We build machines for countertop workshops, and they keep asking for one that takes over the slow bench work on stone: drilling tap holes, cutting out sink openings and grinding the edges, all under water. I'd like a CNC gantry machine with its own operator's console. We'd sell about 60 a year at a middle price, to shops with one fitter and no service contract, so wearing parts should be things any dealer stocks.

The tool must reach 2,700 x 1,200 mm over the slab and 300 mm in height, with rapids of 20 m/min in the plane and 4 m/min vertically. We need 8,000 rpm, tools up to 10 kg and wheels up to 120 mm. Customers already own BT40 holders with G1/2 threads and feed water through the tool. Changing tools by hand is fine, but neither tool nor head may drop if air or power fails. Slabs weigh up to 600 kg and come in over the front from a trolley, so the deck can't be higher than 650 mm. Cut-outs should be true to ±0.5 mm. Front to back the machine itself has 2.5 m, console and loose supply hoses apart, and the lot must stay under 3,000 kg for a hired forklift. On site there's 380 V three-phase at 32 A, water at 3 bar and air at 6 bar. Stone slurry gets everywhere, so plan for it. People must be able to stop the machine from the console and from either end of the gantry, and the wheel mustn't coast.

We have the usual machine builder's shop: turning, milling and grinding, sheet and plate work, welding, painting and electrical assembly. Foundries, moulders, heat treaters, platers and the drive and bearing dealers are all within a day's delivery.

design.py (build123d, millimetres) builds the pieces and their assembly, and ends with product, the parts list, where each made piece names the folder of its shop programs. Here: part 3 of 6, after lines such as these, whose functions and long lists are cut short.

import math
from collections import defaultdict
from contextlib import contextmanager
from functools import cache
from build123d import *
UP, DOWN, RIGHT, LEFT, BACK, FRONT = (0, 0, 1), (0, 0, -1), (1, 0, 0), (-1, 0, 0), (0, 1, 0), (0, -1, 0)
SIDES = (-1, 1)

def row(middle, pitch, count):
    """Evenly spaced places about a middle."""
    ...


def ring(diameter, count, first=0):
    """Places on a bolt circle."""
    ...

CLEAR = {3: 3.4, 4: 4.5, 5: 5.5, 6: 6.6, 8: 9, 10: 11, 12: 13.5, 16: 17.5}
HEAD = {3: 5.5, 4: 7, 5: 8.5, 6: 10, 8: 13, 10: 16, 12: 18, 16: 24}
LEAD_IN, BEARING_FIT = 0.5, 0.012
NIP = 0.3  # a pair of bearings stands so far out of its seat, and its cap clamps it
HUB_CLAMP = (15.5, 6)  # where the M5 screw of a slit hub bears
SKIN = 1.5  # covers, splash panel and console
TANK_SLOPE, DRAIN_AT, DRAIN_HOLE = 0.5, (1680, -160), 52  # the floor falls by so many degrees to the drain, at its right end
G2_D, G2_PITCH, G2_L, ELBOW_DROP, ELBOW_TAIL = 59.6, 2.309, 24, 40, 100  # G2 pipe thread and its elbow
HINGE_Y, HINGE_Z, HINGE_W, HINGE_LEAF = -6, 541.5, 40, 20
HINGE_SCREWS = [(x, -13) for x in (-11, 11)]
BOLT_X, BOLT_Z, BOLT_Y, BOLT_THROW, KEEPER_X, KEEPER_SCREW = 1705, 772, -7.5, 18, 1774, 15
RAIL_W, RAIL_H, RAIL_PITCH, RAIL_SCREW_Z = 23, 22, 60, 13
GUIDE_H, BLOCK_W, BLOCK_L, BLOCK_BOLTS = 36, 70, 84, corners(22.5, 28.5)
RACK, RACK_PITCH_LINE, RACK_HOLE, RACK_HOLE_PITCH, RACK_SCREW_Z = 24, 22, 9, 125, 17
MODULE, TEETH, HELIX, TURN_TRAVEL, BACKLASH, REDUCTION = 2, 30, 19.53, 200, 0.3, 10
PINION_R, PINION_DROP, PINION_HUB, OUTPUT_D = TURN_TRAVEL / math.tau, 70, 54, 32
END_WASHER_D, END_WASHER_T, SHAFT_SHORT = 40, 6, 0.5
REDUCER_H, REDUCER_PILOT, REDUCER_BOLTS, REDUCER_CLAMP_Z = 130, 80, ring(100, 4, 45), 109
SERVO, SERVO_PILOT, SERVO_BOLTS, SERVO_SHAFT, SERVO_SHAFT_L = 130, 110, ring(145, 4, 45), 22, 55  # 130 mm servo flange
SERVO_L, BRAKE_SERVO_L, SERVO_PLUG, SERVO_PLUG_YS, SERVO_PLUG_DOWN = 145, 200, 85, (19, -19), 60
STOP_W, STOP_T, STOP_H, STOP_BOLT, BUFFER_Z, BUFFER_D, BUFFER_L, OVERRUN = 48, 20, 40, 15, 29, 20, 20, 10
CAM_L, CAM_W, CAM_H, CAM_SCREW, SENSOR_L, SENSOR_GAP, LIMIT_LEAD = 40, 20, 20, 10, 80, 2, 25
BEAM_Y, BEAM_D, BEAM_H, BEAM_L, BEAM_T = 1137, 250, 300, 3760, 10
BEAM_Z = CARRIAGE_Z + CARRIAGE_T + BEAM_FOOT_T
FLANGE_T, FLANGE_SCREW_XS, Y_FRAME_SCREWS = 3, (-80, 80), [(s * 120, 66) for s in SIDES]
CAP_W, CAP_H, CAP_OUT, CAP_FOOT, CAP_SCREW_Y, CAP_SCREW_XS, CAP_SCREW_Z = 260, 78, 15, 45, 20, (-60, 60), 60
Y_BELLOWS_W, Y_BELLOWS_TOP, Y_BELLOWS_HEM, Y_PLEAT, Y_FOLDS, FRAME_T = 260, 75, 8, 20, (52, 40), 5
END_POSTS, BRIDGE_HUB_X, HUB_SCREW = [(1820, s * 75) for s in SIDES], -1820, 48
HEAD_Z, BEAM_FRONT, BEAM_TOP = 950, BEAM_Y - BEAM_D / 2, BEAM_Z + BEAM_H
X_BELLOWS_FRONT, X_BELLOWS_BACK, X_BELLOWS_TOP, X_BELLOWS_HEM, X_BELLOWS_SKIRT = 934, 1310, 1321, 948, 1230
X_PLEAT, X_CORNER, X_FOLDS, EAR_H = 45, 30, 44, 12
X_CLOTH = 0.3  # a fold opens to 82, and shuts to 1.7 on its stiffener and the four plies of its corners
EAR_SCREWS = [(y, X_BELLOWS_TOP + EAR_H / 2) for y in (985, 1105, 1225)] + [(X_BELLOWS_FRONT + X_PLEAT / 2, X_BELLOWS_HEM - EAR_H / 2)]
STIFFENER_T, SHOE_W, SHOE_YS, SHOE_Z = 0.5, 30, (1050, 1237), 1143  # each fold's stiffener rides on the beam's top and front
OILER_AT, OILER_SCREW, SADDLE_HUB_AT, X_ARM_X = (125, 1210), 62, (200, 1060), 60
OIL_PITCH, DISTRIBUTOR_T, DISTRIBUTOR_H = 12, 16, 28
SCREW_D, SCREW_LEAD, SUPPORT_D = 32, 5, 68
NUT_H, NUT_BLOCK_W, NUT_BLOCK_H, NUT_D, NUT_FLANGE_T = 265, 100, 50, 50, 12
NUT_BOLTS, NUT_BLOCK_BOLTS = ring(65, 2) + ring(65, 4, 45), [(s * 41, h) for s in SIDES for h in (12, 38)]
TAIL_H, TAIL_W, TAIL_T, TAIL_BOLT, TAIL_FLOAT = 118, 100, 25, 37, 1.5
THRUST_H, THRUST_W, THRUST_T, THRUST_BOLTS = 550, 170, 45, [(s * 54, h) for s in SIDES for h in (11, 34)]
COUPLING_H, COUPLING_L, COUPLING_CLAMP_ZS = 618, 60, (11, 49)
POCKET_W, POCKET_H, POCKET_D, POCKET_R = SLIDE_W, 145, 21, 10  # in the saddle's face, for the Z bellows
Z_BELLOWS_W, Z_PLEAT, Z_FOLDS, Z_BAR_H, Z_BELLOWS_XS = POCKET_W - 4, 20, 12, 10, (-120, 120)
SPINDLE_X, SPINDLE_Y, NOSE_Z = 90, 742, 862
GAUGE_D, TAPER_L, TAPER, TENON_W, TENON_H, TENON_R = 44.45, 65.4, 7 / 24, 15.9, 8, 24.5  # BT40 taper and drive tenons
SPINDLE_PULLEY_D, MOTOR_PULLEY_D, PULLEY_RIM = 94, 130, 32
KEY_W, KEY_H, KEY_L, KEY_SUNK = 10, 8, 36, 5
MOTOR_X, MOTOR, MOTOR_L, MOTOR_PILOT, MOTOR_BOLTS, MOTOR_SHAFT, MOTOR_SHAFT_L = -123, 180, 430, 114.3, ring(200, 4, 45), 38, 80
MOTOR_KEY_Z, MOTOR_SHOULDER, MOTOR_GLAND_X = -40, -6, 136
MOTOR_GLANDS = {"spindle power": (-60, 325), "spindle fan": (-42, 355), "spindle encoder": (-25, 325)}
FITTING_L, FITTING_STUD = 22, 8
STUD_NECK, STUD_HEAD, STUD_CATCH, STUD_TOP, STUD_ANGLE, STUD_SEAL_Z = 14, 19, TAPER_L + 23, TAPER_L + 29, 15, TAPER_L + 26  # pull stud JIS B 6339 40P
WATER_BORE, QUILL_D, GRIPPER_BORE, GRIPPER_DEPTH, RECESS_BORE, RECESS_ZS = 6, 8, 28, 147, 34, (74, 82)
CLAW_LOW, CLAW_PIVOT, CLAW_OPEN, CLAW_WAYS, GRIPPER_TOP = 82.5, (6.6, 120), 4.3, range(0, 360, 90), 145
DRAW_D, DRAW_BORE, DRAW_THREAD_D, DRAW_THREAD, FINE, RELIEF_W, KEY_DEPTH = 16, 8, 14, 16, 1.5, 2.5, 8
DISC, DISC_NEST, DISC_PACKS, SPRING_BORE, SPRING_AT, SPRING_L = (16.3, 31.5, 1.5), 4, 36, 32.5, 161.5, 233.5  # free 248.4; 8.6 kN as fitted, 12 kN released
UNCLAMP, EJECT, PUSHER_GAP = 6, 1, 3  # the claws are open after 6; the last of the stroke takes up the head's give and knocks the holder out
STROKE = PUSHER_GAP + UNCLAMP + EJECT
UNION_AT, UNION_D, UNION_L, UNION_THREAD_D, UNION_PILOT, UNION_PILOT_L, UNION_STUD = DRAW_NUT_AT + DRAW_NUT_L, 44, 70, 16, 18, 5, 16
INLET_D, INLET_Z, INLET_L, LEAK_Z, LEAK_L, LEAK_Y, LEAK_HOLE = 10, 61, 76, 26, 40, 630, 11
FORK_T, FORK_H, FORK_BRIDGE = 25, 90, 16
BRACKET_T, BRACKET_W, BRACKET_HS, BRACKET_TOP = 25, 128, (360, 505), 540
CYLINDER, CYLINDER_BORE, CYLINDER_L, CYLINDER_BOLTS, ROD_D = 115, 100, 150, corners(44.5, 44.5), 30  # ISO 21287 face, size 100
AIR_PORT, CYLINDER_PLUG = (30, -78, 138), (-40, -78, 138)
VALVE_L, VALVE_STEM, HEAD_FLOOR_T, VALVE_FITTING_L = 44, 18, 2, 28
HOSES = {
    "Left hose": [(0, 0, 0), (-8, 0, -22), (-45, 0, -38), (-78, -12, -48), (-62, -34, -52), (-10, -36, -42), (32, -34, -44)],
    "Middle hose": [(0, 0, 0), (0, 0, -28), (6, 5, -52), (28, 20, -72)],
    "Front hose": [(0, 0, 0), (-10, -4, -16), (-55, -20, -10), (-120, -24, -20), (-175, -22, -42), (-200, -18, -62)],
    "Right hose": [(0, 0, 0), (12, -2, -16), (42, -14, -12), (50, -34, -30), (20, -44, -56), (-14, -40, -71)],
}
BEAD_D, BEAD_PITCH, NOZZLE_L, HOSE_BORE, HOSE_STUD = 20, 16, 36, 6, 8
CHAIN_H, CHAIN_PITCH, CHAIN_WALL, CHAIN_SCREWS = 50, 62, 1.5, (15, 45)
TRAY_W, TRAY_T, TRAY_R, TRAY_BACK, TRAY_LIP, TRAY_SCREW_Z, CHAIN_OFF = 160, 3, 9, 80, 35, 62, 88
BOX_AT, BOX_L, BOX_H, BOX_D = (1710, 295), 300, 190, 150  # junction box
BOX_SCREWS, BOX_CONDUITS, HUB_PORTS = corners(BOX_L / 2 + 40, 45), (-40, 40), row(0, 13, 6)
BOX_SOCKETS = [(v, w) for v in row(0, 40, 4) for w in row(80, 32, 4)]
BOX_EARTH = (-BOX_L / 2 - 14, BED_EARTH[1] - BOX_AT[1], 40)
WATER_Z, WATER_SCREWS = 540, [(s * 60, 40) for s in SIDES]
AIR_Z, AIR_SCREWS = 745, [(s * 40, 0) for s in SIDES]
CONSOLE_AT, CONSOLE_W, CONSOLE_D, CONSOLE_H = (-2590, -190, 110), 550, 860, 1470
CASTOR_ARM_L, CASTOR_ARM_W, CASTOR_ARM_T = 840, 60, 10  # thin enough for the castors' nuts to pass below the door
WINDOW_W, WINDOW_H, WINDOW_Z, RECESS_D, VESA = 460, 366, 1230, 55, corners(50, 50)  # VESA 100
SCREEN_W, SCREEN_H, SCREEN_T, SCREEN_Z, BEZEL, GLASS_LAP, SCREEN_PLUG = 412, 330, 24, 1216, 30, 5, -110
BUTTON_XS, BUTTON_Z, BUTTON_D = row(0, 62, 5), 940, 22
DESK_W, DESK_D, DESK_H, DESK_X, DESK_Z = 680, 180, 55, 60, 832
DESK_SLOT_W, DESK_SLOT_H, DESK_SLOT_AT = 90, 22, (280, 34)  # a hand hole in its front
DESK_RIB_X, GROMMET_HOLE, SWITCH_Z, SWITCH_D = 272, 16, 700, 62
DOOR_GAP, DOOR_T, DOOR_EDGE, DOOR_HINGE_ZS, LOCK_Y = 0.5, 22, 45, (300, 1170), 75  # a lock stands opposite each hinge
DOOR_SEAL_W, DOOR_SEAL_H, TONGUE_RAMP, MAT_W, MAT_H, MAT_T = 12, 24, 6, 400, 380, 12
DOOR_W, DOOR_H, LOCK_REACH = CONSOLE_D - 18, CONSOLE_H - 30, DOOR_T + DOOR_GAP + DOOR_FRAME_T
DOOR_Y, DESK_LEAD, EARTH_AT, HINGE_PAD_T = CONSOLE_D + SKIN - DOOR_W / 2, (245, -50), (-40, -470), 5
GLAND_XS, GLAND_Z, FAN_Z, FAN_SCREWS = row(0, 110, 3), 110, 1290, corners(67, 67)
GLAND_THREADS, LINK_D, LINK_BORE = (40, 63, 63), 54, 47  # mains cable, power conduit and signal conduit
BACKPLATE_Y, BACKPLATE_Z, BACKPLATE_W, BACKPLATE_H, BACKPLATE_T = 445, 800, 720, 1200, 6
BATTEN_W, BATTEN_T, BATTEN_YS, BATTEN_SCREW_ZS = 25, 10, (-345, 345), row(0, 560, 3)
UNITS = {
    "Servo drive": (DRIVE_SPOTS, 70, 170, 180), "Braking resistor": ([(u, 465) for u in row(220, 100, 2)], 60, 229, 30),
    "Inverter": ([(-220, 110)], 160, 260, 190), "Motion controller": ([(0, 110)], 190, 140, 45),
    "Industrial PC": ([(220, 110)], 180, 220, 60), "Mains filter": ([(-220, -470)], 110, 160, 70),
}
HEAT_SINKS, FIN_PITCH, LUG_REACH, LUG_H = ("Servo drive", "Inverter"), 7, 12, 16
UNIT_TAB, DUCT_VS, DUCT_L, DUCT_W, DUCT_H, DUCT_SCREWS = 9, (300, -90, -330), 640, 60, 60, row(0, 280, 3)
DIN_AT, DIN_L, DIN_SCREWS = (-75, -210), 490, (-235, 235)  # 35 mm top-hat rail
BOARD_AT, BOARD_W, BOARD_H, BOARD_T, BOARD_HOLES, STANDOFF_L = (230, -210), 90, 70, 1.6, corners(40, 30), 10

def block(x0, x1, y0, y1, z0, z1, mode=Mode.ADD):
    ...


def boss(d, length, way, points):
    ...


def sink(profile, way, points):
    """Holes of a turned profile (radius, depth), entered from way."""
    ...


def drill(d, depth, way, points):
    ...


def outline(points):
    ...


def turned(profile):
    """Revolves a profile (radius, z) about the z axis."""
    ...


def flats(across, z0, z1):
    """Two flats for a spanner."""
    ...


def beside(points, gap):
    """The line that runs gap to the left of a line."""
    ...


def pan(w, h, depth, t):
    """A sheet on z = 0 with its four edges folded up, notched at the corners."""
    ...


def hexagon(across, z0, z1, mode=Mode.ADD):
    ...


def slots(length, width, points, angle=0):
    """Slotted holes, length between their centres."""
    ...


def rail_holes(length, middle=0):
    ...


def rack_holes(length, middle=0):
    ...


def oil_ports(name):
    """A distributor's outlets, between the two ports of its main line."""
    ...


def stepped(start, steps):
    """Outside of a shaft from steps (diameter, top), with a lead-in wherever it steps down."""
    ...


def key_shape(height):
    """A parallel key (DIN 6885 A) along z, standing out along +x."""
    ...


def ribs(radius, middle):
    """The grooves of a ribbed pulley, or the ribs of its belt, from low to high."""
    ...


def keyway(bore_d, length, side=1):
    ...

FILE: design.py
def make_desk():
    with BuildPart() as desk:
        pan(DESK_W, DESK_D, DESK_H, SKIN)
        with BuildSketch(Plane.XZ.offset(-DESK_D / 2)), Locations(DESK_SLOT_AT):
            RectangleRounded(DESK_SLOT_W, DESK_SLOT_H, 5)
        extrude(amount=SKIN, mode=Mode.SUBTRACT)
        drill(GROMMET_HOLE, SKIN, DOWN, [(DESK_LEAD[0] - DESK_X, -DESK_LEAD[1] - DESK_D / 2, 0)])  # for the keyboard's lead
    return desk.part


def make_desk_rib():
    """Leads a lean on the desk into the console's side."""
    half, clip, low = DESK_D / 2 - SKIN, 3, SKIN - DESK_H
    with BuildPart() as rib:
        extrude(Plane.YZ * outline([(-half, low), (half, low), (half, -clip), (half - clip, 0), (clip - half, 0), (-half, -clip)]), FLANGE_T / 2, both=True)
    return rib.part


def make_batten():
    with BuildPart() as batten:
        block(-BATTEN_W / 2, BATTEN_W / 2, -BACKPLATE_H / 2, BACKPLATE_H / 2, -BATTEN_T, 0)
        drill(6, BATTEN_T, UP, [(0, v, 0) for v in BATTEN_SCREW_ZS])
    return batten.part


def unit_holes(name):
    """Two in a narrow unit, four in a wide one."""
    _, width, height, _ = UNITS[name]
    return [(u, s * (height / 2 + UNIT_TAB)) for s in SIDES for u in row(0, width - 24, 1 + (width > 100))]


def unit_screws(name):
    return [(u + du, v + dv) for u, v in UNITS[name][0] for du, dv in unit_holes(name)]


def make_backplate():
    t = BACKPLATE_T
    with BuildPart() as plate:
        block(-BACKPLATE_W / 2, BACKPLATE_W / 2, -BACKPLATE_H / 2, BACKPLATE_H / 2, -t, 0)
        drill(CLEAR[6], t, UP, [(u, v, 0) for u in BATTEN_YS for v in BATTEN_SCREW_ZS])
        drill(5, t, UP, [(u, v, 0) for name in UNITS for u, v in unit_screws(name)] + [(*EARTH_AT, 0)])
        drill(4, t, UP, [(u, v, 0) for u in DUCT_SCREWS for v in DUCT_VS] + [(DIN_AT[0] + u, DIN_AT[1], 0) for u in DIN_SCREWS])
        drill(3, t, UP, [(BOARD_AT[0] + u, BOARD_AT[1] + v, 0) for u, v in BOARD_HOLES])
    return plate.part


def make_relay_board():
    """Switches the Z brake, the water valve and the oil pump."""
    with BuildPart() as board:
        block(-BOARD_W / 2, BOARD_W / 2, -BOARD_H / 2, BOARD_H / 2, 0, BOARD_T)
        drill(3.2, BOARD_T, DOWN, [(u, v, 0) for u, v in BOARD_HOLES])
    return board.part


# ---------------------------------------------------------------- Bought parts, to their catalogue sizes
# Valves, buttons, switches, castors, the fan and the jointed hoses move in themselves, but are drawn in one piece as they are set

def shank(m, length, z=0):
    turned([(0, z), (m / 2, z), (m / 2, z + 0.6 - length), (m / 2 - 0.6, z - length), (0, z - length)])


def make_cap_screw(m, length):
    with BuildPart() as screw:
        boss(HEAD[m], m, UP, [(0, 0, 0)])
        shank(m, length)
        hexagon({3: 2.5, 4: 3, 5: 4, 6: 5, 8: 6, 10: 8, 12: 10, 16: 14}[m], 0.45 * m, m, Mode.SUBTRACT)
    return screw.part


def make_button_screw(m, length):
    r, h = {3: 2.85, 4: 3.8, 5: 4.75, 6: 5.25}[m], 0.55 * m
    with BuildPart() as screw:
        turned([(0, 0), (r, 0), (r, 0.15 * h), (0.9 * r, 0.4 * h), (0.4 * r, h), (0, h)])
        shank(m, length)
        hexagon(0.6 * m, 0.3 * h, h, Mode.SUBTRACT)
    return screw.part


def make_countersunk_screw(m, length):
    with BuildPart() as screw:
        turned([(0, 0), (1.12 * m, 0), (m / 2, -0.62 * m), (m / 2, 0.6 - length), (m / 2 - 0.6, -length), (0, -length)])
        hexagon({6: 4, 8: 5, 12: 8}[m], -2.5, 0, Mode.SUBTRACT)
    return screw.part


def make_hex_bolt(m, length):
    with BuildPart() as bolt:
        hexagon({8: 13, 16: 24}[m], 0, {8: 5.3, 16: 10}[m])
        shank(m, length)
    return bolt.part


def make_set_screw(m, length):
    with BuildPart() as screw:
        shank(m, length)
        hexagon(m / 2, -0.4 * length, 0, Mode.SUBTRACT)
    return screw.part


def make_nut(m, across, height):
    with BuildPart() as nut:
        hexagon(across, 0, height)
        drill(m, height, UP, [(0, 0, height)])
    return nut.part


def make_insert_nut(m, across, height, collar):
    """With a nylon insert in its collar."""
    with BuildPart() as nut:
        hexagon(across, 0, height)
        turned([(0, height), (0.47 * across, height), (0.4 * across, height + collar), (0, height + collar)])
        drill(m, height + collar, DOWN, [(0, 0, 0)])
    return nut.part


def make_washer(inner, outer, t):
    with BuildPart() as washer:
        turned([(inner / 2, 0), (outer / 2, 0), (outer / 2, t), (inner / 2, t)])
    return washer.part


def make_dowel(d, length):
    with BuildPart() as pin:
        turned([(0, 0), (0.4 * d, 0), (d / 2, 0.1 * d), (d / 2, length - 0.1 * d), (0.4 * d, length), (0, length)])
    return pin.part


def make_locknut(m, outer, height):
    with BuildPart() as nut:
        turned([(m / 2, 0), (outer / 2 - 2.5, 0), (outer / 2, 2.5), (outer / 2, height), (m / 2, height)])
        with PolarLocations(outer / 2, 4):
            Box(4, 5, 2 * height, mode=Mode.SUBTRACT)
    return nut.part


def make_inner_ring(d, outer, width):
    """With its balls."""
    pitch, ball = (d + outer) / 4, 0.135 * (outer - d)
    with BuildPart() as inner:
        turned([(d / 2, 0.6), (d / 2 + 0.6, 0), (pitch - 0.65 * ball, 0), (pitch - 0.65 * ball, width), (d / 2 + 0.6, width), (d / 2, width - 0.6)])
        with Locations(*[(x, y, width / 2) for x, y in ring(2 * pitch, int(2.4 * pitch / ball), 10)]):
            Sphere(ball)
    return inner.part


def make_outer_ring(d, outer, width):
    pitch, ball = (d + outer) / 4, 0.135 * (outer - d)
    with BuildPart() as race:
        turned([(pitch + 0.65 * ball, 0), (outer / 2 - 0.6, 0), (outer / 2, 0.6), (outer / 2, width - 0.6), (outer / 2 - 0.6, width), (pitch + 0.65 * ball, width)])
        with Locations((0, 0, width / 2)):
            Torus(pitch, ball + 0.04, mode=Mode.SUBTRACT)
    return race.part


def rail_section(play):
    half = [(11.5, 0), (11.5, 7), (8.5, 10), (8.5, 13), (11.5, 16), (11.5, 20), (9.5, RAIL_H)]
    edge = half + [(-x, z) for x, z in half[::-1]]
    return outline(beside(edge, -play) if play else edge)


def make_rail(length):
    with BuildPart() as rail:
        extrude(Plane.YZ * rail_section(0), length / 2, both=True)
        sink([(5.5, 0), (5.5, RAIL_H - RAIL_SCREW_Z), (3.5, RAIL_H - RAIL_SCREW_Z), (3.5, RAIL_H)], UP, [(x, 0, RAIL_H) for x in rail_holes(length)])
    return rail.part


def make_guide_block():
    with BuildPart() as guide:
        block(-29, 29, -BLOCK_W / 2, BLOCK_W / 2, GUIDE_H - 14, GUIDE_H)
        block(-29, 29, -23.5, 23.5, 5.5, GUIDE_H)
        block(-BLOCK_L / 2, BLOCK_L / 2, -23, 23, 5.5, GUIDE_H - 2)  # end caps with their wipers
        extrude(Plane.YZ * rail_section(0.03), BLOCK_L, both=True, mode=Mode.SUBTRACT)
        drill(8, 14, UP, [(x, y, GUIDE_H) for x, y in BLOCK_BOLTS])
    return guide.part


def make_rack(length):
    """Along y, its pitch line on x = 0, teeth toward +x, and a gap in the middle."""
    pitch, slope = TURN_TRAVEL / TEETH, math.tan(math.radians(20)) / math.cos(math.radians(HELIX))
    root, tip, lean = -1.25 * MODULE, MODULE, RACK / 2 * math.tan(math.radians(HELIX))
    count = int(length / pitch / 2) + 3
    flank = [(x, k * pitch + s * (pitch / 4 + x * slope)) for k in range(-count, count + 1) for s, x in ((-1, tip), (-1, root), (1, root), (1, tip))]
    with BuildPart() as rack:
        section = outline([(x, y - lean) for x, y in [(-RACK_PITCH_LINE, flank[0][1]), *flank, (-RACK_PITCH_LINE, flank[-1][1])]])
        extrude(section, math.hypot(RACK, 2 * lean), dir=Vector(0, 2 * lean, RACK).normalized())
        block(-RACK, RACK, -length / 2, length / 2, -1, RACK + 1, Mode.INTERSECT)
        sink([(5.5, 0), (5.5, RACK - RACK_SCREW_Z), (3.5, RACK - RACK_SCREW_Z), (3.5, RACK)], UP, [(RACK_HOLE - RACK_PITCH_LINE, y, RACK) for y in rack_holes(length)])
    return rack.part

def make_pinion():
    """Involute helical teeth; one points to -x at half height."""
    pressure = math.atan(math.tan(math.radians(20)) / math.cos(math.radians(HELIX)))
    base, twist = PINION_R * math.cos(pressure), math.degrees(RACK * math.tan(math.radians(HELIX)) / PINION_R)
    involute = lambda r: math.tan(a := math.acos(min(base / r, 1))) - a
    half = lambda r: math.pi / TEETH / 2 - BACKLASH / PINION_R / 2 + involute(PINION_R) - involute(r)
    radii = (PINION_R - 1.25 * MODULE, PINION_R, PINION_R + MODULE)
    spot = lambda k, s, r: (r * math.cos(a := math.tau * k / TEETH + s * half(r) + math.radians(twist / 2)), r * math.sin(a))
    with BuildSketch() as teeth:
        with BuildLine():
            for k in range(TEETH):
                ThreePointArc(*[spot(k, -1, r) for r in radii])
                Line(spot(k, -1, radii[2]), spot(k, 1, radii[2]))
                ThreePointArc(*[spot(k, 1, r) for r in radii[::-1]])
                Line(spot(k, 1, radii[0]), spot(k + 1, -1, radii[0]))
        make_face()
    with BuildPart() as pinion:
        add(Solid.extrude_linear_with_rotation(teeth.sketch.face(), (0, 0, 0), (0, 0, RACK), -twist))
        boss(PINION_HUB, 18, UP, [(0, 0, RACK)])
        drill(OUTPUT_D, RACK + 18, DOWN, [(0, 0, 0)])
        keyway(OUTPUT_D, RACK + 18)
    return pinion.part


def make_key():
    return key_shape(KEY_H)


def slit_hub(z0, z1, z):
    """The slit of a clamping hub, and the seat of the screw across it."""
    x, seat = HUB_CLAMP
    block(0, 30, -0.75, 0.75, z0, z1, Mode.SUBTRACT)
    sink([(5, 0), (5, 30 - seat), (CLEAR[5] / 2, 30 - seat), (CLEAR[5] / 2, 30), (2.5, 30), (2.5, 60)], BACK, [(x, 30, z)])


def make_reducer_case():
    """Its output face on z = 0; the servo sits on top."""
    with BuildPart() as case:
        boss(115, REDUCER_H - 45, UP, [(0, 0, 0)])
        boss(REDUCER_PILOT - 0.03, 4, DOWN, [(0, 0, 0)])
        with BuildSketch(Plane.XY.offset(REDUCER_H - 45)):
            RectangleRounded(SERVO, SERVO, 12)
        extrude(amount=45)
        sink([(SERVO_PILOT / 2, 0), (SERVO_PILOT / 2, 7), (24.05, 7), (24.05, 72), (42, 72), (42, 120), (20.05, 120), (20.05, REDUCER_H + 4)], UP, [(0, 0, REDUCER_H)])
        drill(8, 16, UP, [(x, y, REDUCER_H) for x, y in SERVO_BOLTS])
        drill(10, 16, DOWN, [(x, y, 0) for x, y in REDUCER_BOLTS])
        drill(10, SERVO / 2, BACK, [(HUB_CLAMP[0], SERVO / 2, REDUCER_CLAMP_Z)])  # reaches the clamp screw
    return case.part


def make_reducer_output():
    r, shoulder, end = OUTPUT_D / 2, RACK + 18 - PINION_DROP, SHAFT_SHORT - PINION_DROP
    with BuildPart() as output:
        turned([(0, end), (r - LEAD_IN, end), (r, end + LEAD_IN), (r, shoulder), (20, shoulder), (20, 10.05), (41, 10.05), (41, 57), (0, 57)])
        with Locations((r - KEY_SUNK, 0, 21 - PINION_DROP)):
            add(key_shape(KEY_H), mode=Mode.SUBTRACT)
        drill(8, 19, DOWN, [(0, 0, end)])
    return output.part


def make_reducer_input():
    with BuildPart() as hub:
        turned([(0, 57.5), (10, 57.5), (10, 60), (24, 60), (24, REDUCER_H - 12), (SERVO_SHAFT / 2, REDUCER_H - 12), (SERVO_SHAFT / 2, REDUCER_H - SERVO_SHAFT_L), (0, REDUCER_H - SERVO_SHAFT_L)])
        slit_hub(REDUCER_CLAMP_Z - 20, REDUCER_H, REDUCER_CLAMP_Z)
    return hub.part


def motor_case(side, flange, length, pilot, bolts, m, shaft, core):
    """A square motor on z = 0, with its corners relieved for the bolts and a room for the rotor."""
    with BuildSketch() as plate:
        RectangleRounded(side, side, 12)
    extrude(plate.sketch, flange)
    with BuildSketch() as frame:
        Rectangle(side, side)
        chamfer(frame.vertices(), 0.31 * side)
    extrude(frame.sketch, length - 30)
    boss(0.8 * side, 30, UP, [(0, 0, length - 30)])  # encoder cap
    boss(pilot - 0.03, 5, DOWN, [(0, 0, 0)])
    drill(CLEAR[m], flange, UP, [(x, y, flange) for x, y in bolts])
    sink([(shaft / 2 + 0.05, 0), (shaft / 2 + 0.05, 25), (core / 2 + 0.5, 25), (core / 2 + 0.5, length - 50), (shaft / 2 + 0.05, length - 50), (shaft / 2 + 0.05, length - 25)], DOWN, [(0, 0, -5)])


def motor_rotor(length, shaft, out, core):
    r = shaft / 2
    turned([(0, -out), (r - LEAD_IN, -out), (r, LEAD_IN - out), (r, 20.05), (core / 2, 20.05), (core / 2, length - 55.05), (r, length - 55.05), (r, length - 31), (0, length - 31)])


def make_servo_case(length):
    """Two keyed angle plugs, power and encoder, on its +x side."""
    with BuildPart() as case:
        motor_case(SERVO, 12, length, SERVO_PILOT, SERVO_BOLTS, 8, SERVO_SHAFT, 64)
        for y, d in zip(SERVO_PLUG_YS, (26, 21)):
            boss(d - 3, SERVO_PLUG - 50, RIGHT, [(50, y, length - SERVO_PLUG_DOWN - 32)])
            boss(d, 48, DOWN, [(SERVO_PLUG, y, length - SERVO_PLUG_DOWN)])
    return case.part


def make_servo_rotor(length):
    with BuildPart() as rotor:
        motor_rotor(length, SERVO_SHAFT, SERVO_SHAFT_L, 64)
    return rotor.part


def make_spindle_motor_case():
    with BuildPart() as case:
        motor_case(MOTOR, 16, MOTOR_L, MOTOR_PILOT, MOTOR_BOLTS, 12, MOTOR_SHAFT, 100)
        block(MOTOR / 2 - 5, MOTOR / 2 + 30, -80, 0, MOTOR_L - 150, MOTOR_L - 60)  # terminal box
        boss(24, 16, LEFT, [(MOTOR_GLAND_X, y, z) for y, z in MOTOR_GLANDS.values()])
    return case.part


def make_spindle_motor_rotor():
    with BuildPart() as rotor:
        motor_rotor(MOTOR_L, MOTOR_SHAFT, MOTOR_SHAFT_L, 100)
        boss(MOTOR_SHAFT + 10, 0.95, UP, [(0, 0, MOTOR_SHOULDER)])
        drill(12, 28, DOWN, [(0, 0, -MOTOR_SHAFT_L)])  # DIN 332 centre hole
        with Locations((MOTOR_SHAFT / 2 - KEY_SUNK, 0, MOTOR_KEY_Z)):
            add(key_shape(KEY_H), mode=Mode.SUBTRACT)
    return rotor.part


def make_belt():
    """About the spindle pulley; the motor's lies toward -x."""
    small, large, apart = SPINDLE_PULLEY_D / 2, MOTOR_PULLEY_D / 2, SPINDLE_X - MOTOR_X
    lean = math.asin((large - small) / apart)
    out = lambda x, r, s: (x + r * math.sin(lean), s * r * math.cos(lean))
    with BuildLine() as path:
        ThreePointArc((small, 0), (small * math.cos(0.5), small * math.sin(0.5)), out(0, small, 1))
        Line(out(0, small, 1), out(-apart, large, 1))
        ThreePointArc(out(-apart, large, 1), (-apart - large, 0), out(-apart, large, -1))
        Line(out(-apart, large, -1), out(0, small, -1))
        ThreePointArc(out(0, small, -1), (small * math.cos(0.5), -small * math.sin(0.5)), (small, 0))
    section = ribs(small, 0)
    with BuildPart() as belt:
        sweep(Plane.XZ * outline([*section, (small + 2, section[-1][1]), (small + 2, section[0][1])]), path.wire())
    return belt.part


def make_ball_screw():
    """32 x 5, ends machined by its maker; heights from the head's foot."""
    seat, low = THRUST_H + THRUST_T + NIP - 30, TAIL_H + TAIL_T
    with BuildPart() as screw:
        turned([(0, low - 17), (9.5, low - 17), *stepped(low - 16.5, [(20 + BEARING_FIT, low), (SCREW_D, seat), (25 + BEARING_FIT, seat + 30), (25, COUPLING_H - 5), (20, COUPLING_H + 27)]), (0, COUPLING_H + 27)])
    return screw.part


def make_ball_nut():
    with BuildPart() as nut:
        with BuildSketch():
            Circle(40)
            Rectangle(80, 62, mode=Mode.INTERSECT)
        extrude(amount=NUT_FLANGE_T)
        boss(NUT_D - 0.03, 40, DOWN, [(0, 0, 0)])
        drill(SCREW_D + 0.06, NUT_FLANGE_T + 40, UP, [(0, 0, NUT_FLANGE_T)])
        drill(CLEAR[8], NUT_FLANGE_T, UP, [(x, y, NUT_FLANGE_T) for x, y in NUT_BOLTS])
    return nut.part


def make_coupling():
    with BuildPart() as coupling:
        turned([(10, 0), (27, 0), (27, 22), (22, 22), (22, 38), (27, 38), (27, COUPLING_L), (SERVO_SHAFT / 2, COUPLING_L), (SERVO_SHAFT / 2, 30), (10, 30)])
        for z in COUPLING_CLAMP_ZS:
            slit_hub(z - 11, z + 11, z)
    return coupling.part


def make_tool_holder():
    """BT40, with a G1/2 spigot and a bore for water."""
    small = (GAUGE_D - TAPER * TAPER_L) / 2
    with BuildPart() as holder:
        turned([(4, -47), (10.48, -47), (10.48, -27), (31.5, -27), (31.5, -22), (27, -19), (27, -15), (31.5, -12), (31.5, -2), (GAUGE_D / 2, -2), (GAUGE_D / 2, 0),
                (small, TAPER_L), (8.5, TAPER_L), (8.5, TAPER_L - 5), (8, TAPER_L - 5), (8, TAPER_L - 30), (4, TAPER_L - 30)])
        for s in SIDES:
            block(s * 22.6, s * 40, -8.05, 8.05, -23, 0, Mode.SUBTRACT)
    return holder.part


def catch(r):
    """Point (radius, height) on the cone under the pull stud's head."""
    return r, STUD_CATCH - (STUD_HEAD / 2 - r) * math.tan(math.radians(STUD_ANGLE))


def make_pull_stud():
    """An O-ring in its mouth seals on the gripper's quill."""
    neck, head, mouth, groove, flange = STUD_NECK / 2, STUD_HEAD / 2, QUILL_D / 2 + 0.03, QUILL_D / 2 + 1.25, TAPER_L + 5
    with BuildPart() as stud:
        turned([(3.5, TAPER_L - 25), (8, TAPER_L - 25), (8, TAPER_L - 4), (8.49, TAPER_L - 4), (8.49, TAPER_L), (11.5, TAPER_L), (11.5, flange), (neck + 2, flange), (neck, flange + 2),
                catch(neck), catch(head), (head, STUD_TOP - 3), (head - 2, STUD_TOP), (mouth + LEAD_IN, STUD_TOP), (mouth, STUD_TOP - LEAD_IN),
                (mouth, STUD_SEAL_Z + 1), (groove, STUD_SEAL_Z + 1), (groove, STUD_SEAL_Z - 1), (mouth, STUD_SEAL_Z - 1), (mouth, STUD_TOP - 14), (3.5, STUD_TOP - 14)])
        flats(19, TAPER_L, flange)
    return stud.part


def make_o_ring(d, cord):
    with BuildPart() as o_ring:
        Torus((d + cord) / 2, cord / 2)
    return o_ring.part


def make_gripper_body():
    """The claws hang in its groove, and its nose knocks the holder out."""
    quill, nose, r, groove, inner = QUILL_D / 2 - 0.01, STUD_HEAD / 2, GRIPPER_BORE / 2 - 0.05, CLAW_PIVOT[1], WATER_BORE / 2
    with BuildPart() as body:
        turned([(inner, STUD_CATCH), (quill - 0.4, STUD_CATCH), (quill, STUD_CATCH + 1), (quill, STUD_TOP + UNCLAMP), (nose, STUD_TOP + UNCLAMP), (nose, groove), (7, groove), (7, groove + 6.5),
                (r, groove + 6.5), (r, GRIPPER_TOP), (inner, GRIPPER_TOP)])
        drill(DRAW_THREAD_D, DRAW_THREAD + 1, UP, [(0, 0, GRIPPER_TOP)])
    return body.part


def make_gripper_claw():
    """One of four, toward +x: the bore holds it shut, and a spring inside the gripper opens it into the recess."""
    land, inner, shank, top = GRIPPER_BORE / 2 - 0.03, STUD_HEAD / 2 + 0.15, 11.6, CLAW_PIVOT[1]
    section = outline([(9, CLAW_LOW), (land - 1, CLAW_LOW), (land, CLAW_LOW + 1), (land, CLAW_LOW + 5), (shank, CLAW_LOW + 7.5), (shank, top + 6), (7.7, top + 6), (7.1, top),
                       (inner, top), catch(inner), catch(7.5), (7.5, CLAW_LOW + 1.5)])
    with BuildPart() as claw:
        revolve(Plane.XZ.rotated((0, 0, -30)) * section, Axis.Z, 60)
    return claw.part


def make_disc_springs():
    """Nested packs, stacked face to face; drawn as one piece."""
    inner, outer, t = DISC[0] / 2, DISC[1] / 2, DISC_NEST * DISC[2]
    cone = SPRING_L / DISC_PACKS - t
    gaps = lambda r, tip, first: [p for k in range(first, DISC_PACKS, 2) for z in [k * (t + cone)] for p in ((r, z - cone), (tip, z), (r, z + cone))]
    with BuildPart() as stack:
        turned([(inner, cone), (outer - 0.5, 0), (outer, 0), *gaps(outer, inner + 0.5, 1), (outer, SPRING_L), (outer - 0.5, SPRING_L), (inner, SPRING_L - cone), *gaps(inner, outer - 0.5, 2)[::-1]])
    return stack.part


def make_cylinder_case():
    """Its valve, with the air port and the plug, is on its front."""
    with BuildPart() as case:
        with BuildSketch():
            RectangleRounded(CYLINDER, CYLINDER, 8)
        extrude(amount=CYLINDER_L)
        sink([(ROD_D / 2 + 0.03, 0), (ROD_D / 2 + 0.03, 25), (CYLINDER_BORE / 2 + 0.03, 25), (CYLINDER_BORE / 2 + 0.03, 45 + STROKE)], DOWN, [(0, 0, 0)])
        drill(10, 20, DOWN, [(x, y, 0) for x, y in CYLINDER_BOLTS])
        block(-50, 45, -90, -CYLINDER / 2, 70, AIR_PORT[2] - 16)
        boss(14, 16, DOWN, [AIR_PORT, CYLINDER_PLUG])
    return case.part


def make_cylinder_piston():
    """Its four stages are drawn as one."""
    end, low = UNION_AT + PUSHER_GAP + FORK_H - BRACKET_TOP, 25 + STROKE
    with BuildPart() as piston:
        turned([(0, end), (ROD_D / 2, end), (ROD_D / 2, low), (CYLINDER_BORE / 2, low), (CYLINDER_BORE / 2, low + 20), (0, low + 20)])
        drill(8, 18, DOWN, [(0, 0, end)])
    return piston.part


def make_diamond_wheel():
    with BuildPart() as wheel:
        with BuildSketch(Plane.XZ):
            with BuildLine():
                Polyline((57, -30), (60, -27), (60, -11), (57, -8), (22, -8), (22, 0), (10.48, 0), (10.48, -23), (4, -23), (4, -70), (22, -70), (27, -62))
                RadiusArc((27, -62), (57, -30), 70)
            make_face()
        revolve(axis=Axis.Z)
        flats(36, -8, 0)
    return wheel.part


def make_union_rotor():
    """Its pilot centres it, and its shoulder seats on the draw nut."""
    thread_r, pilot = UNION_THREAD_D / 2, UNION_PILOT / 2 - 0.005
    with BuildPart() as rotor:
        turned([(3.5, -UNION_STUD), (thread_r, -UNION_STUD), (thread_r, -UNION_PILOT_L), (pilot, -UNION_PILOT_L), (pilot, 0), (14, 0), (14, 10), (7.5, 10), (7.5, 48), (3.5, 48)])
        flats(24, 0, 10)
    return rotor.part


def make_union_body():
    """Its inlet pipe ends in a push-in elbow; the nipple below that drains what passes the seal."""
    r, elbow = UNION_D / 2, (0, -INLET_L, INLET_Z)
    with BuildPart() as body:
        turned([(7.55, 10.05), (r, 10.05), (r, UNION_L), (0, UNION_L), (0, INLET_Z + 4), (3.5, INLET_Z + 4), (3.5, 48.05), (7.55, 48.05)])
        boss(INLET_D, INLET_L - r + 2, BACK, [elbow])
        boss(14, FITTING_L + 7, RIGHT, [(-7, *elbow[1:])])
        drill(7, INLET_L + 3, FRONT, [(0, -INLET_L - 3, INLET_Z)])
        sink([(4, 0), (4, 14), (3.4, 14), (3.4, FITTING_L + 2)], RIGHT, [(FITTING_L, *elbow[1:])])
        boss(10, LEAK_L - r + 2, BACK, [(0, -LEAK_L, LEAK_Z)])
        drill(6, 14, FRONT, [(0, -LEAK_L, LEAK_Z)])
    return body.part


def make_valve():
    """A bulkhead ball valve: its M12 stem points up, and the hose screws into its foot."""
    with BuildPart() as valve:
        hexagon(22, -10, 0)
        turned([(3, VALVE_STEM), (6, VALVE_STEM), (6, 0), (9, -10), (13, -16), (13, -28), (9, -34), (9, -VALVE_L), (3, -VALVE_L)])
        drill(HOSE_BORE, 12, UP, [(0, 0, 1)])
        drill(10, HOSE_STUD + 2, DOWN, [(0, 0, -VALVE_L)])
        boss(8, 10, FRONT, [(0, -10, -22)])
        block(-20, 8, -23, -19, -27, -17)
    return valve.part


def hose_beads(name):
    way = Edge.make_spline([Vector(p) for p in HOSES[name]])
    count = round(way.length / BEAD_PITCH)
    return [way @ (k / count) for k in range(count + 1)]


def make_hose(name):
    """Ball-jointed acetal hose, as it is set."""
    beads = [Vector(0, 0, 0), *(p + Vector(0, 0, -BEAD_PITCH) for p in hose_beads(name))]
    with BuildPart() as hose:
        for a, b in zip(beads, beads[1:]):
            with Locations(Plane(a, z_dir=b - a).location):
                Cone(BEAD_D / 2 - 1.5, 6, (b - a).length, align=(Align.CENTER, Align.CENTER, Align.MIN))
        with Locations(*beads[1:]):
            Sphere(BEAD_D / 2, rotation=(17, 31, 0))
        boss(10, HOSE_STUD, UP, [(0, 0, 0)])
        way = [Vector(0, 0, HOSE_STUD), *beads[1:-1], beads[-1] + (beads[-1] - beads[-2]).normalized() * BEAD_D]
        for a, b in zip(way, way[1:]):
            drill(HOSE_BORE, (b - a).length, a - b, [a])
        with Locations(*way[1:-1]):
            Sphere(HOSE_BORE / 2 + 0.6, rotation=(17, 31, 0), mode=Mode.SUBTRACT)
    return hose.part


def make_nozzle():
    """Its socket snaps over the hose's last ball."""
    with BuildPart() as nozzle:
        turned([(2, NOZZLE_L), (4, NOZZLE_L), (11.5, 8), (11.5, -2.6), (2, -2.6)])
        Sphere(BEAD_D / 2, mode=Mode.SUBTRACT)
    return nozzle.part


def make_fitting():
    """A hose nipple with an M10 x 1 thread."""
    with BuildPart() as nipple:
        hexagon(14, 0, 9)
        turned([(0, -FITTING_STUD), (5, -FITTING_STUD), (5, 9), (4.5, 9), (4.5, 20), (5.5, 20), (4, 32), (0, 32)])
        drill(HOSE_BORE, 32 + FITTING_STUD, UP, [(0, 0, 32)])
    return nipple.part


def make_tube_fitting():
    """Push-in, for an 8 mm tube."""
    with BuildPart() as fitting:
        hexagon(14, 0, 9)
        turned([(0, -FITTING_STUD), (5, -FITTING_STUD), (5, 0), (6.8, 0), (6.8, FITTING_L), (0, FITTING_L)])
        sink([(4, 0), (4, 16), (HOSE_BORE / 2, 16), (HOSE_BORE / 2, FITTING_L + FITTING_STUD)], UP, [(0, 0, FITTING_L)])
    return fitting.part


def make_valve_fitting():
    """Push-in, for an 8 mm tube; it screws onto a valve's stem."""
    with BuildPart() as fitting:
        hexagon(16, 0, 12)
        boss(14, VALVE_FITTING_L, UP, [(0, 0, 0)])
        sink([(4, 0), (4, 16), (HOSE_BORE / 2, 16), (HOSE_BORE / 2, VALVE_FITTING_L)], UP, [(0, 0, VALVE_FITTING_L)])
        drill(12, HOSE_STUD, DOWN, [(0, 0, 0)])
    return fitting.part


def make_strainer():
    """Stands in the drain, and lifts out between the last crossbar and the wall."""
    r, spigot = 35, DRAIN_HOLE / 2 - 1
    with BuildPart() as basket:
        turned([(spigot - 1, -15), (spigot, -15), (spigot, 0), (r + 5, 0), (r + 5, 1), (r, 1), (r, 60), (0, 60), (0, 59), (r - 1, 59), (r - 1, 1), (spigot - 1, 1)])
        with Locations((0, 0, 28)), PolarLocations(r, 24):
            Box(6, 5, 52, mode=Mode.SUBTRACT)
    return basket.part


def make_drain_elbow():
    """About the drain's end; its hose tail points to the rear."""
    with BuildPart() as elbow:
        boss(72, ELBOW_DROP + 30 + G2_L - 2, DOWN, [(0, 0, G2_L - 2)])
        boss(50, ELBOW_TAIL, BACK, [(0, 0, -ELBOW_DROP)])
        sink([(G2_D / 2, 0), (G2_D / 2, G2_L - 2), (DRAIN_HOLE / 2, G2_L - 2), (DRAIN_HOLE / 2, G2_L + ELBOW_DROP + 20)], UP, [(0, 0, G2_L - 2)])
        drill(42, ELBOW_TAIL, BACK, [(0, ELBOW_TAIL, -ELBOW_DROP)])
    return elbow.part


def make_grommet(hole, inside, t):
    r = hole / 2
    with BuildPart() as grommet:
        turned([(inside / 2, 2), (r + 2, 2), (r + 2, 0), (r, 0), (r, -t), (r + 1, -t), (r - 0.5, -t - 3), (inside / 2, -t - 3)])
    return grommet.part


def make_buffer():
    with BuildPart() as buffer:
        r = BUFFER_D / 2
        turned([(0, -12), (3, -12), (3, 0), (r, 0), (r, BUFFER_L - 3), (r - 3, BUFFER_L), (0, BUFFER_L)])
    return buffer.part


def make_sensor():
    with BuildPart() as sensor:
        turned([(0, 0), (6, 0), (6, SENSOR_L - 14), (5, SENSOR_L - 14), (5, SENSOR_L), (0, SENSOR_L)])
    return sensor.part


def make_sensor_hub():
    with BuildPart() as hub:
        block(-16, 16, -HUB_SCREW - 8, HUB_SCREW + 8, 0, 3)
        block(-16, 16, 8 - HUB_SCREW, HUB_SCREW - 8, 0, 18)
        boss(11, 6, UP, [(0, y, 18) for y in HUB_PORTS])
        drill(CLEAR[5], 3, DOWN, [(0, s * HUB_SCREW, 0) for s in SIDES])
    return hub.part


def make_oil_pump():
    with BuildPart() as pump:
        block(-OILER_SCREW - 10, OILER_SCREW + 10, -40, 40, 0, 3)
        with BuildSketch():
            RectangleRounded(100, 80, 12)
        extrude(amount=110)
        block(-50, 10, -35, 35, 110, 150)
        boss(26, 14, UP, [(30, 0, 110)])
        drill(CLEAR[6], 3, DOWN, [(s * OILER_SCREW, 0, 0) for s in SIDES])
    return pump.part


def make_distributor(name):
    """Each stroke of the pump gives each outlet its measure."""
    ports = oil_ports(name)
    screw = ports[-1] + OIL_PITCH
    with BuildPart() as distributor:
        block(-screw - 6, screw + 6, -DISTRIBUTOR_T / 2, DISTRIBUTOR_T / 2, 0, DISTRIBUTOR_T)
        boss(9, DISTRIBUTOR_H, UP, [(x, 0, 0) for x in ports])
        drill(CLEAR[5], DISTRIBUTOR_T, DOWN, [(s * screw, 0, 0) for s in SIDES])
    return distributor.part


def make_air_regulator():
    """Filter and regulator on a bracket, with its bowl below and its knob above."""
    with BuildPart() as unit:
        block(-50, 50, -15, 15, 0, 3)
        block(-22, 22, -20, 20, 3, 58)
        boss(16, 80, RIGHT, [(-40, 0, 36)])
        boss(30, 35, BACK, [(0, 20, 36)])
        boss(36, 50, FRONT, [(0, -20, 36)])
        drill(CLEAR[6], 3, DOWN, [(u, v, 0) for u, v in AIR_SCREWS])
    return unit.part


def make_junction_box():
    """The machine's connector: sockets for the chain's cables on +x, two conduits and the earth lead on -x."""
    with BuildPart() as box:
        block(-BOX_L / 2 - 50, BOX_L / 2 + 50, -55, 55, 0, 3)
        with BuildSketch():
            RectangleRounded(BOX_L, BOX_H, 6)
        extrude(amount=BOX_D)
        boss(LINK_D + 14, 26, LEFT, [(-BOX_L / 2, v, CHAIN_OFF) for v in BOX_CONDUITS])
        boss(16, 14, RIGHT, [BOX_EARTH])
        boss(20, 28, RIGHT, [(BOX_L / 2, v, w) for v, w in BOX_SOCKETS])
        drill(CLEAR[6], 3, DOWN, [(u, v, 0) for u, v in BOX_SCREWS])
    return box.part


def make_water_valve():
    """Filter, 24 V solenoid valve and flow switch on one bracket; G1/2 ends."""
    with BuildPart() as unit:
        block(-75, 75, -20, 52, 0, 3)
        block(-50, 50, -18, 18, 3, 58)
        boss(26, 180, RIGHT, [(-90, 0, 40)])
        boss(36, 50, BACK, [(-22, 18, 40)])
        boss(48, 85, FRONT, [(22, -18, 34)])
        drill(CLEAR[6], 3, DOWN, [(u, v, 0) for u, v in WATER_SCREWS])
    return unit.part


def pleated(edge, depth, length, folds, plane, band=1.6):
    """Coated fabric, folded in and out along plane's normal from an open edge whose inside lies to its left."""
    bands = [outline(beside(edge, inset) + beside(edge, inset + band)[::-1]).face() for inset in (0, depth - band)]
    step = (length - 2 * SKIN) / (2 * folds)
    loft([plane.offset(SKIN + k * step) * bands[k % 2] for k in range(2 * folds + 1)], ruled=True)
    for start in (0, length - SKIN):
        extrude(plane.offset(start) * outline(edge + beside(edge, depth)[::-1]), SKIN, dir=plane.z_dir)


def make_y_bellows(length, folds):
    """From its way cap (y = 0) to the carriage; heights from the wall's top."""
    half = Y_BELLOWS_W / 2
    edge = [(half, Y_BELLOWS_HEM), (half, Y_BELLOWS_TOP), (-half, Y_BELLOWS_TOP), (-half, Y_BELLOWS_HEM)]
    with BuildPart() as bellows:
        pleated(edge, Y_PLEAT, length, folds, Plane((0, 0, 0), x_dir=LEFT, z_dir=BACK))
        drill(CLEAR[4], SKIN, FRONT, [(0, 0, CAP_SCREW_Z)])
        inserts = [(x, length, z) for x, z in Y_FRAME_SCREWS]
        boss(9, FRAME_T, FRONT, inserts)
        drill(5, FRAME_T, BACK, inserts)
    return bellows.part


def make_x_bellows(length):
    """Along +x, about the beam's middle and foot. Its steel end frames have an ear above and below."""
    edge = [(X_BELLOWS_BACK, X_BELLOWS_SKIRT), (X_BELLOWS_BACK, X_BELLOWS_TOP), (X_BELLOWS_FRONT + X_CORNER, X_BELLOWS_TOP),
            (X_BELLOWS_FRONT, X_BELLOWS_TOP - X_CORNER), (X_BELLOWS_FRONT, X_BELLOWS_HEM)]
    pitch = (length - 2 * SKIN) / X_FOLDS
    band = X_CLOTH * math.hypot(1, 2 * X_PLEAT / pitch)
    folds, lap = row(length / 2, pitch, X_FOLDS), 0.9 * band
    front, top, hem, drop = X_BELLOWS_FRONT - BEAM_Y, X_BELLOWS_TOP - BEAM_Z, X_BELLOWS_HEM - BEAM_Z, X_BELLOWS_TOP - X_PLEAT + lap - BEAM_TOP
    with BuildPart() as bellows:
        pleated([(y - BEAM_Y, z - BEAM_Z) for y, z in edge], X_PLEAT, length, X_FOLDS, Plane.YZ, band)
        with Locations(*[(x, y - BEAM_Y, BEAM_H) for x in folds for y in SHOE_YS]):
            Box(STIFFENER_T, SHOE_W, drop, align=(Align.CENTER, Align.CENTER, Align.MIN))
        with Locations(*[(x, -BEAM_D / 2, SHOE_Z - BEAM_Z) for x in folds]):
            Box(STIFFENER_T, -BEAM_D / 2 - front - X_PLEAT + lap, SHOE_W, align=(Align.CENTER, Align.MAX, Align.CENTER))
        for x in (0, length - SKIN):
            block(x, x + SKIN, front + X_CORNER, X_BELLOWS_BACK - BEAM_Y, top, top + EAR_H)
            block(x, x + SKIN, front, front + X_PLEAT, hem - EAR_H, hem)
            drill(CLEAR[5], SKIN, LEFT, [(x, y - BEAM_Y, z - BEAM_Z) for y, z in EAR_SCREWS])
    return bellows.part


def make_z_bellows():
    """A flat screen behind the Z ways, from the head's tray up into the saddle's pocket."""
    half, low, top = Z_BELLOWS_W / 2, FRAME_T - SKIN, POCKET_H - Z_BAR_H
    with BuildPart() as bellows:
        pleated([(-half, 0.5), (half, 0.5)], Z_PLEAT, top - low, Z_FOLDS, Plane.XY.offset(low))
        block(-half, half, 0.5, Z_PLEAT + 0.5, 0, low)
        block(POCKET_R - half, half - POCKET_R, POCKET_D - SKIN, POCKET_D, top, POCKET_H)
        drill(4, 4.5, DOWN, [(x, Z_PLEAT / 2 + 0.5, 0) for x in Z_BELLOWS_XS])
        drill(CLEAR[4], SKIN, BACK, [(x, POCKET_D, POCKET_H - Z_BAR_H / 2) for x in Z_BELLOWS_XS])
    return bellows.part


def make_chain(width, radius, lower, upper):
    """An open cable chain: it bends about the y axis, and its two runs reach back along -x. Its links are drawn as one band."""
    def band(outer, inner, wide, mode):
        with BuildSketch(Plane.XZ) as side:
            with BuildLine():
                Polyline((0, -outer), (-lower, -outer), (-lower, -inner), (0, -inner))
                ThreePointArc((0, -inner), (inner, 0), (0, inner))
                Polyline((0, inner), (-upper, inner), (-upper, outer), (0, outer))
                ThreePointArc((0, outer), (outer, 0), (0, -outer))
            make_face()
        extrude(side.sketch, wide / 2, both=True, mode=mode)

    mid, wall = radius - CHAIN_H / 2, CHAIN_WALL
    bend = round(math.pi * radius / CHAIN_PITCH)
    turns = [math.pi * (k + 0.5) / bend - math.pi / 2 for k in range(bend)]
    links = [((mid * math.cos(a), 0, mid * math.sin(a)), (math.cos(a), 0, math.sin(a))) for a in turns]
    links += [((-CHAIN_PITCH * (k + 0.5), 0, s * mid), (0, 0, s)) for s, run in zip(SIDES, (lower, upper)) for k in range(int((run - 45) // CHAIN_PITCH))]
    places = [Plane(at, x_dir=BACK, z_dir=out).location for at, out in links]
    with BuildPart() as chain:
        band(radius, radius - CHAIN_H, width, Mode.ADD)
        band(radius - wall, radius - CHAIN_H + wall, width - 2 * wall, Mode.SUBTRACT)
        with Locations(*places):
            with GridLocations(width / 2 - 10, 1, 2, 1):
                Box(width / 2 - 17, CHAIN_PITCH / 2, CHAIN_H + 8, mode=Mode.SUBTRACT)  # between the crossbars
            Cylinder(8, width, rotation=(0, 90, 0), mode=Mode.SUBTRACT)  # pivots
        for s, run, way, inward in ((-1, lower, DOWN, UP), (1, upper, UP, DOWN)):
            spots = [(u - run, 0, s * radius) for u in CHAIN_SCREWS]
            block(-run, 56 - run, wall - width / 2, width / 2 - wall, 0, s * mid, Mode.SUBTRACT)  # end brackets
            boss(12, FRAME_T, inward, spots)
            drill(CLEAR[5], FRAME_T, way, spots)
    return chain.part


def make_hinge_leaf():
    """The fixed leaf, with the pin along x."""
    with BuildPart() as leaf:
        block(-HINGE_W / 2, HINGE_W / 2, 4, -HINGE_Y, -HINGE_LEAF, -4.2)
        for s in SIDES:
            boss(8, HINGE_W / 4, (s, 0, 0), [(s * HINGE_W / 4, 0, 0)])
            block(s * HINGE_W / 4, s * HINGE_W / 2, 1, -HINGE_Y, -5, -1)
        boss(4, HINGE_W, RIGHT, [(-HINGE_W / 2, 0, 0)])
        drill(CLEAR[4], 2, FRONT, [(u, 4, v) for u, v in HINGE_SCREWS])
    return leaf.part


def make_hinge_flap():
    knuckle = HINGE_W / 4 - 0.1
    with BuildPart() as flap:
        block(-HINGE_W / 2, HINGE_W / 2, 2.5, -HINGE_Y - SKIN, 4.6, HINGE_LEAF)
        block(-knuckle, knuckle, 1, -HINGE_Y - SKIN, 2, 5)
        boss(8, 2 * knuckle, RIGHT, [(-knuckle, 0, 0)])
        drill(4.1, HINGE_W, LEFT, [(-HINGE_W / 2, 0, 0)])
    return flap.part


def make_bolt_case():
    """A barrel bolt's case, about the bolt's axis; its foot lies toward +y."""
    with BuildPart() as case:
        block(-50, 50, 4.5, 6, -12, 12)
        boss(11, 100, RIGHT, [(-50, 0, 0)])
        drill(8.1, 100, RIGHT, [(50, 0, 0)])
        extrude(Plane.XZ * slots(BOLT_THROW, 4, [(-BOLT_THROW / 2, 0)]), 8, mode=Mode.SUBTRACT)
    return case.part


def make_bolt():
    with BuildPart() as bolt:
        boss(8, 108, RIGHT, [(-32, 0, 0)])
        boss(4, 9, FRONT, [(0, 0, 0)])
        boss(9, 5, FRONT, [(0, -7, 0)])
    return bolt.part


def make_keeper():
    with BuildPart() as keeper:
        block(-9, 9, -BOLT_Y - 2, -BOLT_Y, -KEEPER_SCREW - 7, KEEPER_SCREW + 7)
        block(-9, 9, -6, -BOLT_Y, -6.5, 6.5)
        drill(9, 18, RIGHT, [(9, 0, 0)])
        drill(CLEAR[4], 2, BACK, [(0, -BOLT_Y, s * KEEPER_SCREW) for s in SIDES])
    return keeper.part


def make_castor():
    """A swivel castor with its brake set; the M12 stem points up."""
    drop = CONSOLE_AT[2] - CASTOR_ARM_T
    with BuildPart() as castor:
        boss(62, 12, DOWN, [(0, 0, 0)])
        boss(12, 22, UP, [(0, 0, 0)])
        for x in (-19, 16):
            extrude(Plane.YZ.offset(x) * outline([(-24, -10), (24, -10), (32, 30 - drop), (10, 30 - drop)]), 3, dir=RIGHT)
        boss(75, 28, RIGHT, [(-14, 20, 37.5 - drop)])
        boss(10, 44, RIGHT, [(-22, 20, 37.5 - drop)])
        block(-14, 14, -55, -20, -14, -10)
    return castor.part


def make_eye_bolt():
    with BuildPart() as eye:
        boss(20, 6, UP, [(0, 0, 0)])
        shank(8, 13)
        with Locations((0, 0, 17)):
            Torus(10.5, 3.5, rotation=(0, 90, 0))
    return eye.part


def pane(lap, z0, z1, mode=Mode.ADD):
    """The screen's picture, and lap more all round."""
    w, h = SCREEN_W / 2 - BEZEL + lap, SCREEN_H / 2 - BEZEL + lap
    block(-w, w, -h, h, z0, z1, mode)


def make_screen():
    with BuildPart() as screen:
        block(-SCREEN_W / 2, SCREEN_W / 2, -SCREEN_H / 2, SCREEN_H / 2, 0, SCREEN_T)
        pane(0, SCREEN_T - 2, SCREEN_T, Mode.SUBTRACT)
        pane(GLASS_LAP + 1.5, SCREEN_T - 5, SCREEN_T - 2, Mode.SUBTRACT)
        drill(4, 10, DOWN, [(x, y, 0) for x, y in VESA])
        boss(30, 14, DOWN, [(0, SCREEN_PLUG, 0)])
    return screen.part


def make_screen_glass():
    with BuildPart() as glass:
        pane(GLASS_LAP, SCREEN_T - 4, SCREEN_T - 2)
    return glass.part


def make_screen_gasket():  # double-sided foam tape
    with BuildPart() as gasket:
        pane(GLASS_LAP, SCREEN_T - 5, SCREEN_T - 4)
        pane(0, SCREEN_T - 5, SCREEN_T - 4, Mode.SUBTRACT)
    return gasket.part


def panel_part(front, behind):
    """A part for a 22 mm hole: front is its profile above the panel."""
    with BuildPart() as part:
        turned([(0, -behind), (BUTTON_D / 2 - 1, -behind), (BUTTON_D / 2 - 1, -16), (BUTTON_D / 2, -16), (BUTTON_D / 2, 0), *front])
    return part.part


def make_button():
    return panel_part([(15, 0), (15, 8), (12, 10), (12, 14), (0, 15)], 45)


def make_stop_button():
    return panel_part([(15, 0), (15, 16), (22, 16), (22, 26), (16, 32), (0, 34)], 45)


def make_socket():
    return panel_part([(14, 0), (14, 4), (10, 4), (10, 22), (0, 22)], 24)


def make_switch_knob():
    with BuildPart() as knob:
        turned([(0, -16), (BUTTON_D / 2, -16), (BUTTON_D / 2, 0), (30, 0), (30, 14), (0, 14)])
        block(-28, 28, -5, 5, 14, 34)
    return knob.part


def make_switch_block():
    with BuildPart() as contacts:
        block(-27, 27, -32, 32, 0, SWITCH_D)
        drill(BUTTON_D, 16, DOWN, [(0, 0, 0)])
    return contacts.part

def make_lock_case():
    with BuildPart() as case:
        turned([(5.05, -18), (BUTTON_D / 2, -18), (BUTTON_D / 2, 0), (14, 0), (12, 14), (9, 14), (9, 4), (5.05, 4)])
    return case.part


def make_lock_spindle():
    """Only a double-bit key reaches it in the well of its case."""
    with BuildPart() as spindle:
        turned([(0, -LOCK_REACH), (5, -LOCK_REACH), (5, 4.05), (8, 4.05), (8, 6), (1.5, 6), (1.5, 13), (0, 13)])
        block(-1, 1, -4.5, 4.5, 6, 12)
        block(-3.3, 3.3, -3.3, 3.3, -LOCK_REACH - 2.8, -LOCK_REACH)
        drill(4, 12, DOWN, [(0, 0, -LOCK_REACH - 2.8)])
    return spindle.part


def make_lock_tongue():
    """Its ears are bent back, and draw the door onto its seal."""
    crown = [(-19, -TONGUE_RAMP), (-5, 0), (5, 0), (19, -TONGUE_RAMP)]
    with BuildPart() as tongue:
        boss(18, 3, DOWN, [(0, 0, 0)])
        block(0, 22, -9, 9, -3, 0)
        extrude(Plane.YZ.offset(22) * outline(crown + [(y, z - 3) for y, z in crown[::-1]]), 18, dir=RIGHT)
        block(-3.33, 3.33, -3.33, 3.33, -3, 0, Mode.SUBTRACT)
    return tongue.part


def make_gland():
    with BuildPart() as gland:
        hexagon(48, 0, 9)
        turned([(0, -14), (20, -14), (20, 9), (23, 9), (23, 30), (17, 36), (0, 36)])
        drill(28.5, 50, UP, [(0, 0, 36)])
    return gland.part


def make_conduit_fitting():
    r = GLAND_THREADS[1] / 2
    with BuildPart() as fitting:
        hexagon(68, 0, 10)
        turned([(0, -14), (r, -14), (r, 10), (r + 1.5, 10), (r + 1.5, 44), (r - 1, 48), (0, 48)])
        sink([(LINK_D / 2 + 0.25, 0), (LINK_D / 2 + 0.25, 48), (LINK_BORE / 2, 48), (LINK_BORE / 2, 62)], UP, [(0, 0, 48)])
    return fitting.part


def make_door_seal():
    """Stuck in the door, about the frame's opening; shut, the door squeezes it by an eighth. Its hollow is left out."""
    w, h = CONSOLE_D - 2 * DOOR_EDGE + 8, CONSOLE_H - 2 * DOOR_EDGE + 8
    with BuildPart() as seal:
        with BuildSketch():
            RectangleRounded(w + 2 * DOOR_SEAL_W, h + 2 * DOOR_SEAL_W, 10 + DOOR_SEAL_W)
            RectangleRounded(w, h, 10, mode=Mode.SUBTRACT)
        extrude(amount=DOOR_SEAL_H)
    return seal.part


def make_filter_mat():
    with BuildPart() as mat:
        with BuildSketch():
            RectangleRounded(MAT_W, MAT_H, 6)
        extrude(amount=MAT_T)
    return mat.part


def make_fan():
    with BuildPart() as fan:
        with BuildSketch():
            RectangleRounded(150, 150, 6)
        extrude(amount=11)
        block(-61, 61, -61, 61, -55, 0)
        drill(112, 55, DOWN, [(0, 0, -55)])
        boss(44, 40, DOWN, [(0, 0, 0)])
        extrude(slots(100, 7, [(0, v) for v in row(0, 12, 9)]), 11, mode=Mode.SUBTRACT)
        drill(4, 10, DOWN, [(x, y, 0) for x, y in FAN_SCREWS])
    return fan.part


def make_keyboard():
    with BuildPart() as keyboard:
        with BuildSketch():
            RectangleRounded(430, 135, 8)
        extrude(amount=14)
        with BuildSketch(Plane.XY.offset(14)):
            with GridLocations(19, 21, 21, 5):
                Rectangle(15, 16)
        extrude(amount=6)
    return keyboard.part


def make_mouse():
    with BuildPart() as mouse:
        for z, f in ((0, 0.94), (12, 1), (26, 0.8), (36, 0.3)):
            with BuildSketch(Plane.XY.offset(z)):
                Ellipse(31 * f, 53 * f)
        loft()
    return mouse.part


def make_pendant():
    with BuildPart() as pendant:
        with BuildSketch():
            RectangleRounded(76, 165, 16)
        extrude(amount=32)
        boss(60, 12, UP, [(0, 42, 32)])
        boss(18, 14, UP, [(s * 18, -25, 32) for s in SIDES])
        boss(22, 12, UP, [(0, -60, 32)])  # stop button
    return pendant.part


def make_wall_unit(name):
    """A drive or controller, with its fixing tabs and its row of plugs; a drive's fifth plug is its safe torque off."""
    _, w, h, depth = UNITS[name]
    with BuildPart() as unit:
        block(-w / 2, w / 2, -h / 2 - 2 * UNIT_TAB, h / 2 + 2 * UNIT_TAB, 0, 2)
        block(-w / 2, w / 2, -h / 2, h / 2, 0, depth)
        with Locations(*[(0.25 * w, v, depth) for v in row(0, 0.2 * h, 5)[:4 + (name in HEAT_SINKS)]]):
            Box(14, 0.16 * h, 20)
        block(-0.4 * w, 0.1 * w, 0.25 * h, 0.4 * h, depth - 2, depth, Mode.SUBTRACT)
        drill(CLEAR[5], 2, DOWN, [(u, v, 0) for u, v in unit_holes(name)])
        if name in HEAT_SINKS:
            with Locations(*[(u, 0, 2) for u in row(0, FIN_PITCH, int(w // FIN_PITCH) - 1)]):
                Box(FIN_PITCH - 2, h, 0.45 * depth, align=(Align.CENTER, Align.CENTER, Align.MIN), mode=Mode.SUBTRACT)
    return unit.part


def make_earth_lug():
    """A flag ring terminal: its barrel stands beside the nut."""
    with BuildPart() as lug:
        extrude(slots(LUG_REACH, 10, [(LUG_REACH / 2, 0)]), 1)
        boss(7, LUG_H, UP, [(LUG_REACH, 0, 0)])
        drill(5.3, 1, DOWN, [(0, 0, 0)])
    return lug.part
